We supply consumables to hospital pathology laboratories and need our own biopsy tissue embedding cassette: a small perforated box with a hinged lid.
It carries one specimen and its identity through processing. The lid is then removed, and the base becomes the backing of the wax block cut on the microtome.

1. Volume is 10 million a year, single use. The aim is €0.02 each, ready to load.
2. The base alone must be 40 to 41 mm long, 28 to 28.5 mm wide and 6 mm high. It sits 3 mm deep in existing wax moulds, and microtome clamps grip its ends with 40 N.
3. Shut, it may be at most 8 mm high, to suit our processing baskets.
4. It must take specimens up to 22 x 25 x 4 mm.
5. No fragment the size of a 1.25 mm ball may escape. At least a quarter of the area above and below the specimen must be open to liquid.
6. It must withstand formalin, ethanol, xylene and paraffin wax at 60 °C, then a cold plate at -10 °C. It must sink in all the liquids.
7. It needs a front label face at 45 degrees, within 1 degree, for our printers, at least 25 x 6 mm. Pencil and printer ink must hold. Labelling is done with the lid open.
8. Shutting and opening must each take no more than 15 N by hand, for at least three cycles.
9. The lid must stay shut in hot wax against 2 N from inside, even if the hinge has cracked.
10. The lid must come off by hand, without tools, at no more than 25 N. What remains must still meet item 2.
11. Wax poured over the base must not come loose from it during cutting.
12. Mass should be no more than 3 g, because we pay for the plastic and ship it by air.

**Design reasoning**

**What two cents allows**

At an assumed €2.50/kg, 3 g of plastic already costs about 0.8 cent. The rest must cover moulding, inspection and packing, so there is no money for assembly.

A separate lid would need a second set of cavities and 10 million pairings a year. A pinned hinge adds a third piece. I therefore mould base, hinge, lid and latch as one piece, lying open. The price also rules out slides in the tool, so every undercut must be formed by steel moving straight up or down.

**A plastic that sinks and survives xylene**

Polypropylene makes the best folding hinges and is cheap. At about 0.9 g/cm³, though, a 3 g box displaces 3.3 g of water and floats in formalin. Polystyrene sinks in water but dissolves in xylene.

Acetal, at 1.41 g/cm³, sinks in all the listed liquids and resists them. It is also stiff enough for small snap hooks. Its drawback is the hinge: it yields at the first fold and bears only a few more. For a single-use box I accept that, but the lid must not depend on the hinge to stay shut.

**Fitting the tray inside the trade size**

The base is 28.5 mm wide at the rim. Walls of 0.8 mm leave a tray mouth of 26.9 x 30.8 mm, 5.15 mm deep over a 0.85 mm floor. The lid is also 0.85 mm thick, so the shut box is 6.85 mm high. With both at 1 mm, the piece would weigh 3.2 g, 0.2 g too much. The price is that thinner grids are harder to fill, and that the lid keeps only 0.85³ = 61% of its stiffness.

The front of the base slopes at 45 degrees for the label and is hollow underneath, which keeps the skin near 0.8 mm. Two gussets, 7 mm either side of centre, support it under a pen. They stop 1.2 mm short of the tray's front wall so that air can pass behind them to the latch slot.

**Holes small enough to keep fragments**

Square holes 1.1 mm wide at the mouth taper to about 1.07 mm. The lid has 14 x 16 = 224. The floor has 216 open holes, since the rear lock takes four and the gate dome nearly closes four more. Even at their narrow ends, the floor holes open 216 x 1.07² ≈ 247 mm², or 30% of the tray mouth.

The pitch is 1.82 mm. Beyond about 1.825 mm, the lid's outer columns would run into the rib that locates it. Fourteen vents in the tray's front wall let air and wax out through the hollow.

**A hinge that folds flat and then tears**

Two webs, 0.25 mm thick and about 8.8 mm wide at the fold line, join lid and base. Their flat land is 1.6 mm long and rolls into a half circle of 1.6/π = 0.51 mm radius. The skin strain is 0.125/0.51, about 25%, if the bend spreads evenly. The nicks beside the fold will concentrate it.

The webs lie in a dish 0.38 mm below the rim. Level with the rim, the same loop would prop the lid up by 0.77 mm.

Pulled straight, the webs' 4.2 mm² at the nicks would need about 270 N at 65 MPa. A V nick, 0.4 mm deep, in each outer edge lets a sideways pull start a tear and run it through one web after the other.

A tear along the fold line would leave a fin 1 mm long and a base of 41.4 mm, 0.4 mm too long. The nicks therefore sit 0.6 mm nearer the base, and the lid's rear window reaches as far. Otherwise the webs are straight-sided, to keep the fold in the middle.

**Holding the lid at both ends**

A front latch alone would leave the rear edge free once the webs crack. I add a rear hook whose barb swings under a bridge in the rear wall. A rib 1.5 mm high enters the tray with 0.15 mm play a side. It covers the joint, except beside the rear hook, and keeps the lid from sliding off the bridge.

The front hook reaches 0.5 mm under a catch bar, or 0.35 mm with the lid slid forward through its play. The bar's face is a ramp of about 10 degrees that pushes the hook aside. The barb's back slopes 20 degrees from flat so that it can release.

The hook is only 3.4 mm long. An even 0.85 mm stem, bent 0.5 mm at the barb, 2.7 mm from a rigid lid, would strain 1.5 x 0.85 x 0.5/2.7² ≈ 9%, about twice what acetal springs back from. The lid plate must therefore flex with it. The stem also thins from 0.85 mm to about 0.67 mm at the barb to spread the bend, with 0.4 mm radii at the root.

Two chamfered lugs, 2.5 mm high, enter the tray about 4 degrees before the lid is shut and guide it while the hook bends.

The lift tab sits at one front corner, so that lifting it twists the lid and draws the barb off the bar. It ends within the base's length. The label slope leaves about 4 mm of finger room under its tip.

**Moulding it open, without slides**

Injection moulding suits this volume. With 16 cavities and an assumed 10 s cycle, a year's supply takes about 1,740 hours.

- **Undercuts:** steel rises through a window in the lid behind each barb. Steel from below forms the bridge, the underside of the catch bar and the vents. Plastic faces generally have 1 degree of draft, and most sliding shut-offs 3 degrees.
- **Gate:** one hot tip feeds the centre of the floor, and the lid fills through the webs. A second gate in the lid would pack it better, but the two melt fronts could meet in the hinge and weaken it. The gate sits in a dimple 0.6 mm deep, which keeps its vestige off the bench. A dome above makes the centre 1 mm thick.
- **Label face:** the tool is eroded to VDI 3400 Ref 30, a matt surface for pencil and ink.
- **Ejection:** round pins push on the inner faces. Their marks are sunk 0.1 mm, except on the thin web, where the mark stands 0.02 mm proud.

**From tool to laboratory**

There are no bought parts. The piece is ejected, cooled flat with the hinge unfolded, and inspected at hooks and holes. Samples are latched and torn. The user makes the first fold.

**Check against the brief**

1. **Price:** not costed. One piece, no slides and no assembly serve it. Moulding, inspection and packing have yet to be priced against the 1.2 cents or so that the plastic leaves.
2. **Base size:** met before tearing, at 40.3 x 28.5 x 6 mm. The width is at its upper limit, so moulding variation must go downward. If the side walls beside the tray alone take the clamp's 40 N, they carry 40/(2 x 0.8 x 5.15) = 5 MPa. The clamp meets the front low down, up to 3.4 mm below the walls' middle, which adds 40 x 3.4/7.1 = 19 MPa of bending. Acetal yields at about 65 MPa. Whether the hollow front passes the load on to the walls without yielding is to be tested.
3. **Shut height:** met, 6.85 mm.
4. **Specimen:** met. There is 25.2 mm inside the rib, 28 mm between the rear lock and the front sill, and 4.4 mm over the dome.
5. **Retention and flow:** the grids meet the ball limit at 1.1 mm or less, and the open area is met at 30%. The gap round the rear hook should pass at most a 0.9 mm ball, to be tested.
6. **Liquids and temperature:** met by the choice of acetal. It resists all four liquids, melts only at about 165 °C, stays tough well below -10 °C and, at 1.41 g/cm³ against at most about 1.1, sinks. Long soaks in strong acid would harm it.
7. **Label:** size met, about 28 x 6.8 mm. The angle is drawn at 45 degrees; 1 degree is only 0.12 mm over the face's 6.8 mm, so it has to be measured on moulded pieces. Ink and pencil hold is to be tested. The shut lid's tab overhangs one corner of the label.
8. **Hand forces and three cycles:** to be tested. For a 1 mm lid I estimate 8 N to shut and 7 N to open; the thinner one bends more easily and should need no more. The webs may craze within a few folds. The front hook's 9% strain on a rigid lid is too much. How far the lid's flex and the stem's taper lower it must be worked out before release, and the hook made longer or thinner if that isn't enough.
9. **Staying shut:** to be tested. With both webs cracked, I estimate that a 1 mm lid would hold 4 N in hot wax. If all the give is in the lid, the 0.85 mm one holds 4 x 0.85³ = 2.5 N, which is little above the 2 N asked.
10. **Lid removal:** force to be tested, estimated at 18 N. The fit afterwards is met if the tear follows the nicks: a fin about 0.45 mm long remains, making the base 41.4 - 0.6 = 40.8 mm long. It lies above the wax mould's recess, and the clamp should fold it, which also needs a test. Whether the tear follows the nicks while the fold stays in the middle has to be tested.
11. **Wax grip:** to be tested. Wax keys through the floor holes. With the lid off, it can also run out through the rear opening and the front vents once it is 1.75 mm above the floor. This stays open: if so shallow a layer doesn't hold in cutting, the keeper and the sill must be raised.
12. **Mass:** met, at about 2.10 cm³ x 1.41 g/cm³ = 2.96 g. That leaves only 0.04 g for moulding variation. A moulding trial has to show that the 0.85 mm grids fill and that the softer lid still holds.

design.py (build123d, millimetres) builds the pieces and their assembly, and ends with product, the parts list, where each made piece names the folder of its shop programs. Its other words: bodies: what moves as one, the first standing still; holds_by: the pair that keeps a setting, or hand, or load; stops: copies that meet at the end of a range; order: each copy with the way it comes from, and how far; show: about six seconds of the product at work; limbs: a latch, tab or flap that bends as part of its piece; yearly: how many are made in a year; spec: the ratings, loads, sizes and flows of such a product.

FILE: design.py
from math import hypot, pi, radians, tan

from build123d import *


# The cassette lies open, as moulded. Lengths run from the fold line, y = 0: to +y on the lid, to -y on the base.
WIDTH, HEIGHT, CORNER = 28.5, 6.0, 0.8  # trade size for wax moulds, printer magazines and microtome clamps
WALL, EDGE_R = 0.8, 0.25
PLATE, LEDGE = 0.85, 1.0  # floor and lid; the ledge behind the label face
DRAFT, SHUT_OFF = 1.0, 3.0  # on plastic, and where steel shuts on steel
PLAY = 0.15  # a side, between lid and base

# Grids of floor and lid: four fields each, parted by two wider bars
HOLE = 1.1
PITCH = 1.82
COLUMNS, ROWS = 7, 8
FIRST_COLUMN, FIRST_ROW = 1.1, 1.2  # from the middle of the grid

# Base
BASE_REAR, BASE_LENGTH, TRAY_LENGTH = 1.05, 40.4, 30.8
LEDGE_END, LABEL_ANGLE = 36.55, 45
LABEL_TEXTURE = "VDI 3400 Ref 30"  # matt, Ra 3.2 um, eroded into the tool, so that the label face takes pencil and ink; too fine to draw
DOME_D, DOME_H = 4.3, 1.6  # over the gate
DIMPLE_D, DIMPLE_FLOOR_D, DIMPLE_H = 2.4, 1.6, 0.6  # under the dome; it keeps the gate's vestige off the bench
KEEPER_W, KEEPER_L, KEEPER_H = 7.0, 2.0, 2.6
KEEPER_SLOT_W, KEEPER_SLOT_L = 5.45, 1.3  # at the underside
BRIDGE_H, BRIDGE_CHAMFER = 2.4, 0.3  # rear wall over the keeper; the rear barb swings under it
SLOT_W, CATCH, SLOT_END = 5.5, 33.5, 34.9  # the latch slot begins at the catch bar's catching edge
BAR_SINK, BAR_DEPTH, BAR_RAMP = 0.3, 2.3, 0.35  # top of the bar and its catching edge, below the rim, and the ramp between
SILL, SILL_TOP = 0.8, 2.6  # lower tier of the inner front wall, under the vents
POST_X, POST_TOP = FIRST_COLUMN + PITCH / 2, 4.2  # three posts rise from the sill between the vents and back the barb's pocket
GUSSET_X, GUSSET_Z, GUSSET_GAP = 7.0, 2.5, 1.2  # air passes behind the gussets to the latch slot

# Hinge: the webs lie in a dish, so that they roll into a half circle while the lid lies flat on the rim
WEB, WEB_LAND, WEB_R = 0.25, 1.6, 0.25  # they also feed the lid with melt; torn, they leave a fin of 0.45 mm below the rim
DISH, DISH_L, DISH_R = WEB_LAND / pi - WEB / 2, 3.3, 0.5
NOTCH_MOUTH, NOTCH_FRONT, NOTCH_TIP, NOTCH_R = 11.1, 1.1, 10.55, 0.1  # the webs are straight-sided but for a nick
NOTCH_Y, NOTCH_HALF = 0.6, 0.3  # the nick's distance from the fold line, toward the base, and half its mouth

# Lid
LID_REAR, LID_END = 1.25, 35.85
STEP_X, STEP_END = -4.9, 36.9
TAB_ROOT_X, TAB_END, TAB_ANGLE = -7.8, 41.1, 30
PAD_START, PAD_H = 38.1, 0.5  # thick tip of the tab
RIB = 0.7
RIB_H, RIB_GAP, RIB_RUNOUT = 1.5, 7.8, 30  # it slopes down to a gap at the rear hook
LUG_X, LUG_W = 10.3, 3.0
LUG_H, LUG_LEAD, LUG_CHAMFER = 2.5, 0.4, 0.2  # the lugs are in the tray before the front hook bends
REAR_WINDOW_W, REAR_WINDOW_L = 4.75, 2.85  # it reaches past the nicks, so that the tear ends in it
REAR_HOOK_W, REAR_HOOK_L, REAR_HOOK_H, REAR_HOOK_TAPER = 4.5, 1.7, 3.5, 5
FRONT_WINDOW_W, FRONT_WINDOW_L = 4.55, 1.3
FRONT_HOOK_W, FRONT_HOOK_H = 4.0, 3.4  # long enough to bend aside and spring back
STEM_ROOT, STEM_TIP, ROOT_R = 0.85, 0.5, 0.4  # the front hook thins toward its tip, to bend evenly
FRONT_BARB, BARB_LAND, LEAD_IN = 0.5, 0.15, 27  # reach under the catch bar, the barb's blunt tip and its lead-in angle
FRONT_BACK, REAR_BACK = 20, 10  # slope from flat of each barb's back, and of the bar or bridge over it
FRONT_GAP, REAR_GAP = 0.05, 0.4  # over the barbs of the shut lid

# Ejector marks
MARK_DEPTH, WEB_MARK_H = 0.1, 0.02  # sunk, but proud on the thin web
WEB_MARK_X, WEB_MARK_D = -6.6, 2.0
RIM_MARKS = [(-11.3, 35.6, 3.0), (11.2, 34.0, 2.1), (-11.4, -34.0, 1.4), (11.4, -34.0, 1.4)]  # x, y, diameter
BAR_MARK_Y, BAR_MARK_D = 7.6, 1.0  # on the lengthwise bar, from the middle of the grid
BOSS_X, BOSS_D = FIRST_COLUMN + 3 * PITCH, 1.5  # on the crosswise bar, where they swell into two holes

SLOPE, SHUT_SLOPE, FRONT_SLOPE, REAR_SLOPE = (tan(radians(angle)) for angle in (DRAFT, SHUT_OFF, FRONT_BACK, REAR_BACK))
LID_Z = HEIGHT - PLATE
TRAY_W = WIDTH - 2 * WALL
TRAY_REAR = BASE_REAR + WALL
TRAY_END = TRAY_REAR + TRAY_LENGTH
MIDDLE = TRAY_REAR + TRAY_LENGTH / 2
BASE_END = BASE_REAR + BASE_LENGTH
BAR_END = TRAY_END + WALL
VENT_TOP = SILL_TOP + HOLE
CATCH_Z = HEIGHT - BAR_DEPTH
BARB_TIP = CATCH - FRONT_BARB
RIB_W, RIB_REAR, RIB_END = TRAY_W - 2 * PLAY, TRAY_REAR + PLAY, TRAY_END - PLAY
REAR_FACE = RIB_REAR + (PLATE + 2 * BRIDGE_H) * SLOPE  # the windows' edges, from which the hooks' stems rise
FRONT_FACE = CATCH + PLAY + (PLATE + BAR_DEPTH) * SLOPE
RIM = Plane.XY.offset(HEIGHT)
LABEL = Plane((0, -LEDGE_END, HEIGHT), x_dir=(1, 0, 0), z_dir=(0, -tan(radians(LABEL_ANGLE)), 1))
VENT_FACE = Plane((0, (HEIGHT - VENT_TOP) * SLOPE - TRAY_END, VENT_TOP), x_dir=(1, 0, 0), z_dir=(0, 1, SHUT_SLOPE))  # the vents' shut-off
COLUMN_X = [side * (FIRST_COLUMN + i * PITCH) for side in (-1, 1) for i in range(COLUMNS)]
ROW_Y = [MIDDLE + side * (FIRST_ROW + i * PITCH) for side in (-1, 1) for i in range(ROWS)]


def block(width, y0, y1, z0, z1, radius=0, taper=DRAFT):
    """A drafted block on the centre line: sketched at z0, it narrows toward z1."""
    foot = Plane((0, (y0 + y1) / 2, z0), x_dir=(1, 0, 0), z_dir=(0, 0, z1 - z0))
    with BuildPart() as part:
        with BuildSketch(foot) as section:
            Rectangle(width, abs(y1 - y0))
            if radius:
                fillet(section.vertices(), radius)
        extrude(amount=abs(z1 - z0))
        draft(part.faces().filter_by(Plane.XY, reverse=True), foot, taper)
    return part.part


def prism(profile, width, foot, taper=DRAFT):
    """A side profile (y, z) on the centre line: it has this width at the height foot, and narrows upward."""
    with BuildPart() as part:
        with BuildSketch(Plane.YZ):
            Polygon(*profile, align=None)
        extrude(amount=width / 2, both=True)
        draft(part.faces().filter_by(Axis.X), Plane.XY.offset(foot), taper)
    return part.part


def top_edges(part):
    """The crosswise edges of the top face, in rising y."""
    return part.edges().group_by(Axis.Z)[-1].filter_by(Axis.X).sort_by(Axis.Y)


def tray():
    """The sample's room, less the keeper, the sill and its posts."""
    with BuildPart() as room:
        add(block(TRAY_W, -TRAY_REAR, -TRAY_END, HEIGHT, PLATE))
        fillet(room.edges().group_by(Axis.Z)[0], EDGE_R)
        split(bisect_by=VENT_FACE)
        add(block(KEEPER_W, 0, -TRAY_REAR - KEEPER_L, PLATE, KEEPER_H, EDGE_R), mode=Mode.SUBTRACT)
        add(block(WIDTH, SILL - TRAY_END, -BAR_END, PLATE, SILL_TOP), mode=Mode.SUBTRACT)
        for x, span in (0, 2 * FIRST_COLUMN), (-POST_X, PITCH), (POST_X, PITCH):
            with Locations((x, 0)):
                add(block(span - HOLE, SILL - TRAY_END, -BAR_END, PLATE, POST_TOP), mode=Mode.SUBTRACT)
    return room.part


def hollow():
    """Open from below behind the label face, with the vents and the barb's pocket."""
    pocket, finger = BARB_TIP - PLAY, TRAY_END - HEIGHT * SLOPE - HOLE * (SHUT_SLOPE - SLOPE)
    with BuildPart() as room:
        add(block(TRAY_W, -BAR_END, WALL - BASE_END, 0, HEIGHT - LEDGE))
        split(bisect_by=LABEL.offset(-WALL), keep=Keep.BOTTOM)
        with Locations((-GUSSET_X, 0), (GUSSET_X, 0)):
            add(block(WALL, -BAR_END - GUSSET_GAP, -BASE_END, HEIGHT, GUSSET_Z), mode=Mode.SUBTRACT)
        with Locations([(x, 0) for x in COLUMN_X]):
            add(block(HOLE, -finger, -BAR_END - WALL, 0, VENT_TOP))
        split(bisect_by=VENT_FACE, keep=Keep.BOTTOM)
        add(prism([(CATCH_Z * SLOPE - pocket, 0), (-pocket, CATCH_Z - (CATCH - pocket) * FRONT_SLOPE), (-CATCH, CATCH_Z),
                   (-SLOT_END, CATCH_Z), (-SLOT_END, 0)], SLOT_W, 0))
    return room.part


def latch_slot():
    """Sinks through the ledge, and leaves the catch bar with its ramp."""
    top = HEIGHT - BAR_SINK
    return prism([(-MIDDLE, HEIGHT), (-MIDDLE, top), (BAR_RAMP - CATCH, top), (-CATCH, CATCH_Z),
                  (BAR_DEPTH * SHUT_SLOPE - SLOT_END, CATCH_Z), (-SLOT_END, HEIGHT)], SLOT_W, HEIGHT, -SHUT_OFF)


def keeper_slot():
    """Rises through the floor and the rear wall, and leaves the bridge."""
    front, knee = -TRAY_REAR - KEEPER_SLOT_L, BRIDGE_CHAMFER - TRAY_REAR
    under = HEIGHT - BRIDGE_H - (knee + BASE_REAR) * REAR_SLOPE
    return prism([(front, 0), (0, 0), (0, under + knee * REAR_SLOPE), (knee, under),
                  (-TRAY_REAR - PLAY, under + BRIDGE_CHAMFER + PLAY), (front + KEEPER_H * SLOPE, KEEPER_H)], KEEPER_SLOT_W, 0, SHUT_OFF)


def rear_window():
    """Rises through the lid and leaves the back of the rear barb."""
    start, nose = REAR_FACE - REAR_WINDOW_L, HEIGHT + BRIDGE_H + REAR_GAP
    edge, stem = start + (nose - LID_Z) * SHUT_SLOPE, REAR_FACE - (nose - LID_Z) * SLOPE
    back = [(y, nose - (y - BASE_REAR) * REAR_SLOPE) for y in (stem, edge)]
    return prism([(start, LID_Z), (REAR_FACE, LID_Z), *back], REAR_WINDOW_W, LID_Z, SHUT_OFF)


def front_window():
    """Rises through the lid, along the rib, and leaves the back of the front barb, which lets go when the tab is lifted."""
    start, crest = FRONT_FACE - FRONT_WINDOW_L, HEIGHT + RIB_H
    knee = start + (crest - LID_Z) * SLOPE
    back = [(y, HEIGHT + BAR_DEPTH + FRONT_GAP + (CATCH - y) * FRONT_SLOPE) for y in (CATCH + PLAY, knee + RIB_H * SHUT_SLOPE)]
    with BuildPart() as window:
        add(prism([(start, LID_Z), (FRONT_FACE, LID_Z), *back, (knee, crest)], FRONT_WINDOW_W, LID_Z, SHUT_OFF))
        fillet(window.edges().filter_by(Axis.X, reverse=True).group_by(Axis.Y)[-1], ROOT_R)
    return window.part


def rear_hook():
    """The hinge lock: its barb reaches through the rear wall."""
    with BuildPart() as hook:
        add(block(WIDTH, BASE_REAR, BASE_REAR + REAR_HOOK_L, HEIGHT, HEIGHT + REAR_HOOK_H))
        fillet(top_edges(hook), EDGE_R)
        add(block(REAR_HOOK_W, -MIDDLE, MIDDLE, HEIGHT, HEIGHT + REAR_HOOK_H, taper=REAR_HOOK_TAPER), mode=Mode.INTERSECT)
    return hook.part


def front_hook():
    """The latch: its lead-in and then its barb ride down the catch bar's ramp."""
    top = HEIGHT + FRONT_HOOK_H
    nose = HEIGHT + BAR_DEPTH + FRONT_GAP + FRONT_BARB * FRONT_SLOPE + BARB_LAND
    lead = (top - nose) * tan(radians(LEAD_IN))
    with BuildPart() as hook:
        add(prism([(BARB_TIP - (nose - HEIGHT) * SLOPE, HEIGHT), (FRONT_FACE + STEM_ROOT, HEIGHT), (FRONT_FACE + STEM_TIP, top),
                   (BARB_TIP + lead, top), (BARB_TIP, nose)], FRONT_HOOK_W, HEIGHT, SHUT_OFF))
        fillet(top_edges(hook)[-1], EDGE_R)
        add(block(SLOT_W, RIB_END, LID_END - EDGE_R, HEIGHT, LID_Z))
        fillet(hook.faces().filter_by(Plane.XY).sort_by(Axis.Z)[1].inner_wires()[0].edges(), ROOT_R)
    return hook.part


def rib():
    """The frame that enters the tray, broken at the rear hook, with two guide lugs in front."""
    with BuildPart() as lug:
        add(block(LUG_W, MIDDLE, RIB_END, HEIGHT, HEIGHT + LUG_H))
        chamfer(top_edges(lug)[-1], LUG_CHAMFER, LUG_LEAD, reference=lug.faces().sort_by(Axis.Z)[-1])
    with BuildPart() as frame:
        add(block(RIB_W, RIB_REAR, RIB_END, HEIGHT, HEIGHT + RIB_H, RIB))
        fillet(frame.edges().group_by(Axis.Z)[-1], EDGE_R)
        with Locations((-LUG_X, 0), (LUG_X, 0)):
            add(lug)
        add(block(RIB_W - 2 * RIB, RIB_REAR + RIB, RIB_END - RIB, HEIGHT, HEIGHT + LUG_H, taper=-DRAFT), mode=Mode.SUBTRACT)
        add(block(RIB_GAP, 0, MIDDLE, HEIGHT, HEIGHT + RIB_H, taper=-RIB_RUNOUT), mode=Mode.SUBTRACT)
    return frame.part


def dish(width):
    """The shallow trough along the fold, which makes room for the hinge's loop."""
    half = [(WEB_LAND / 2, HEIGHT - DISH), (DISH_L / 2, HEIGHT), (RIB_REAR, HEIGHT), (RIB_REAR, HEIGHT + PLATE)]
    with BuildPart() as trough:
        with BuildSketch(Plane.YZ) as profile:
            Polygon(*half, *[(-y, z) for y, z in half[::-1]], align=None)
            fillet([v for v in profile.vertices() if abs(v.X) < TRAY_REAR], DISH_R)
        extrude(amount=width / 2, both=True)
    return trough.part


def dimple():
    """The gate's recess in the underside."""
    return Solid.make_cone(DIMPLE_D / 2, DIMPLE_FLOOR_D / 2, DIMPLE_H, Plane((0, -MIDDLE, 0)))


def make_cassette():
    side = WIDTH / 2
    with BuildPart() as cassette:
        # Lid plate with its tab, and the notched hinge strip
        with BuildSketch(RIM) as outline:
            notch = [(NOTCH_MOUTH, -NOTCH_FRONT), (NOTCH_MOUTH, -NOTCH_Y - NOTCH_HALF), (NOTCH_TIP, -NOTCH_Y),
                     (NOTCH_MOUTH, NOTCH_HALF - NOTCH_Y), (NOTCH_MOUTH, LID_REAR), (side, LID_REAR)]
            tab = [(STEP_X, LID_END), (STEP_X, STEP_END), (TAB_ROOT_X, STEP_END),
                   (TAB_ROOT_X - (TAB_END - STEP_END) * tan(radians(TAB_ANGLE)), TAB_END), (-side, TAB_END)]
            Polygon(*notch, (side, LID_END), *tab, *[(-x, y) for x, y in notch[::-1]], align=None)
            fillet([v for v in outline.vertices() if abs(v.Y + NOTCH_Y) < NOTCH_R], NOTCH_R)
            fillet([v for v in outline.vertices() if abs(v.X) > side - EDGE_R or v.Y > LID_END + EDGE_R], CORNER)
        extrude(amount=-PLATE)
        draft(cassette.faces().filter_by(Plane.XY, reverse=True), RIM, -DRAFT)
        with BuildPart(mode=Mode.SUBTRACT) as groove:
            add(block(2 * WIDTH, -WEB_LAND / 2 - WEB_R, WEB_LAND / 2 + WEB_R, LID_Z - WEB_R, HEIGHT - DISH - WEB))
            fillet(top_edges(groove), WEB_R)

        # Thick tip of the tab
        with BuildSketch(RIM):
            add(outline.sketch_local)
            split(bisect_by=Plane.XZ.offset(-PAD_START), keep=Keep.BOTTOM)
        extrude(amount=PAD_H, taper=DRAFT)
        fillet(cassette.edges().group_by(Axis.Z)[-1], EDGE_R)

        # Base with its label face, tray, hollow and sunk catch bar
        with BuildPart():
            add(block(WIDTH, -BASE_REAR, -BASE_END, HEIGHT, 0, CORNER))
            split(bisect_by=LABEL, keep=Keep.BOTTOM)
        add([tray(), hollow(), latch_slot(), keeper_slot(), dish(2 * WIDTH)], mode=Mode.SUBTRACT)

        # Rib and hooks
        add([rib(), rear_hook(), front_hook()])
        add([rear_window(), front_window()], mode=Mode.SUBTRACT)

        # Gate dome, which nearly closes the four middle holes of the floor, and its dimple
        pin = block(HOLE, -HOLE / 2, HOLE / 2, PLATE, 0)
        with Locations((0, -MIDDLE)), GridLocations(2 * FIRST_COLUMN, 2 * FIRST_ROW, 2, 2):
            add(pin, mode=Mode.SUBTRACT)
        with BuildSketch(Plane.XZ.offset(MIDDLE)):
            with BuildLine():
                arc = TangentArc((0, DOME_H), (DOME_D / 2, 0), tangent=(1, 0))
                Polyline(arc @ 1, (0, 0), arc @ 0)
            make_face()
        revolve(axis=Axis((0, -MIDDLE, 0), (0, 0, 1)))
        add(dimple(), mode=Mode.SUBTRACT)

        # Ejector marks
        bosses = [(x, y, z) for x in (-BOSS_X, BOSS_X) for y, z in ((MIDDLE, HEIGHT), (-MIDDLE, PLATE))]
        bars = [(0, MIDDLE + BAR_MARK_Y, HEIGHT), (0, MIDDLE - BAR_MARK_Y, HEIGHT), (0, BAR_MARK_Y - MIDDLE, PLATE)]
        for places, diameter in [(bosses, BOSS_D), (bars, BAR_MARK_D)] + [([(x, y, HEIGHT)], d) for x, y, d in RIM_MARKS]:
            with Locations(places):
                Cylinder(diameter / 2, 2 * MARK_DEPTH, mode=Mode.SUBTRACT)
        with Locations((WEB_MARK_X, 0, HEIGHT - DISH)):
            Cylinder(WEB_MARK_D / 2, 2 * WEB_MARK_H)

        # Grids, less what the ejector bosses take of them
        floor = [(x, -y, 0) for x in COLUMN_X for y in ROW_Y
                 if hypot(x, y - MIDDLE) > DOME_D / 2 and (abs(x) > KEEPER_W / 2 or y > TRAY_REAR + KEEPER_L)]
        with BuildPart(mode=Mode.SUBTRACT):
            with Locations(floor + [(x, y, LID_Z) for x in COLUMN_X for y in ROW_Y]):
                add(pin)
            with Locations([(x, y, z - MARK_DEPTH - PLATE / 2) for x, y, z in bosses]):
                Cone(BOSS_D / 2 + PLATE * SLOPE, BOSS_D / 2, PLATE, mode=Mode.SUBTRACT)
    return cassette.part


if __name__ == "__main__":
    assembly = Compound(children=[
        Location() * make_cassette(),  # Cassette-1
    ])

BACK = -6  # the open lid bends down until its tab is at the bench; held in the hand it goes further
SHUT, TOUCH = 180, 175  # lid angles: latched, and just before the front hook meets the catch bar
TAB = [-WIDTH / 2 + 2.5, (PAD_START + TAB_END) / 2, HEIGHT]
SIDE_WALL = [WIDTH / 2, -MIDDLE, HEIGHT / 2]
LATCH = ["lid", "Cassette-1"]  # the lid's front hook on the base's catch bar

product = {
    "name": "Biopsy embedding cassette with hinged lid",
    "yearly": 10_000_000,
    "pieces": {"Cassette": {"folder": "cassette", "material": "acetal (POM)", "finish": "#e6cc14 plastic"}},
    "bodies": {"base": ["Cassette-1"]},
    "limbs": [{"name": "lid", "of": "Cassette-1", "box": [[-WIDTH, 0, LID_Z - 1], [WIDTH, TAB_END + 1, HEIGHT + REAR_HOOK_H + 1]],
               "at": [0, 0, HEIGHT], "axis": [1, 0, 0], "range": [BACK, SHUT], "holds_by": LATCH}],
    "stops": [{"joint": "lid", "at": SHUT, "between": ["lid", "Cassette-1"]}],
    "order": [{"put": ["Cassette-1"]}],
    "show": [{"move": {"lid": TOUCH}, "seconds": 2}, {"move": {"lid": SHUT}, "seconds": 0.5}, {"move": {"lid": SHUT}, "seconds": 1},
             {"move": {"lid": TOUCH}, "seconds": 0.5}, {"move": {"lid": 0}, "seconds": 2}],
    "spec": {
        "size": [BASE_END + TAB_END, WIDTH, HEIGHT + REAR_HOOK_H],
        "grams": 2.96,
        "wetted": ["Cassette-1"],
        "meets": ["water", "formalin", "ethanol", "xylene", "paraffin wax"],
        "range_c": [-15, 65],
        # On the catch bar: the thumb that latches the lid, and the barb's pull as the tab is lifted
        "loads": [{"on": "Cassette-1", "newtons": 15, "way": [0, 0, -1], "at": [0, -BAR_END + WALL / 2, HEIGHT - BAR_SINK]},
                  {"on": "Cassette-1", "newtons": 15, "way": [0, 0, 1], "at": [0, -CATCH, CATCH_Z]}],
        "acts": [
            {"act": "lift", "mate": "bench", "grip": "Cassette-1", "at": SIDE_WALL, "by": ["weight"],
             "curve": [[0, 0.03], [30, 0.03]], "source": "worked"},
            {"act": "fold the lid and click it shut", "joint": "lid", "from": 0, "to": SHUT, "grip": "Cassette-1", "at": [0, FRONT_FACE + STEM_TIP, LID_Z],
             "hold": "Cassette-1", "by": ["lid", LATCH],
             "curve": [[0, 0], [30, 0.5], [175.8, 0.7], [176.2, 3], [179.6, 8], [179.7, -3], [SHUT, 3]], "source": "worked"},
            {"act": "stand it in a processing basket", "mate": "processing basket", "grip": "Cassette-1", "at": SIDE_WALL, "by": ["weight"],
             "curve": [[0, 0], [29, 0], [30, 0.5]], "source": "estimate"},
            # The lid twists, so the tab has risen 3 mm when the barb lets go
            {"act": "lift the tab and swing the lid back", "joint": "lid", "from": SHUT, "to": 0, "grip": "Cassette-1", "at": TAB,
             "hold": "Cassette-1", "by": ["lid", LATCH],
             "curve": [[SHUT, 0], [175.5, 7], [TOUCH, 0], [120, 0.5], [0, 0.5]], "source": "worked"},
            {"act": "tear the lid off sideways", "mate": "torn-off lid", "grip": "Cassette-1", "at": TAB, "hold": "Cassette-1",
             "by": ["tearing of the notched webs"], "curve": [[0, 0], [2, 18], [4, 5], [7, 10], [10, 0]], "source": "estimate"},
            {"act": "seat the base on a wax mould", "mate": "wax base mould", "grip": "Cassette-1", "at": SIDE_WALL, "by": ["weight"],
             "curve": [[0, 0], [2.8, 0], [3, 0.5]], "source": "estimate"},
            {"act": "set the base in a microtome clamp", "mate": "microtome cassette clamp", "grip": "Cassette-1", "at": SIDE_WALL,
             "by": ["rubbing on the opened jaws"], "curve": [[0, 0], [1, 1], [5.5, 1], [HEIGHT, 5]], "source": "estimate"},
        ],
    },
}
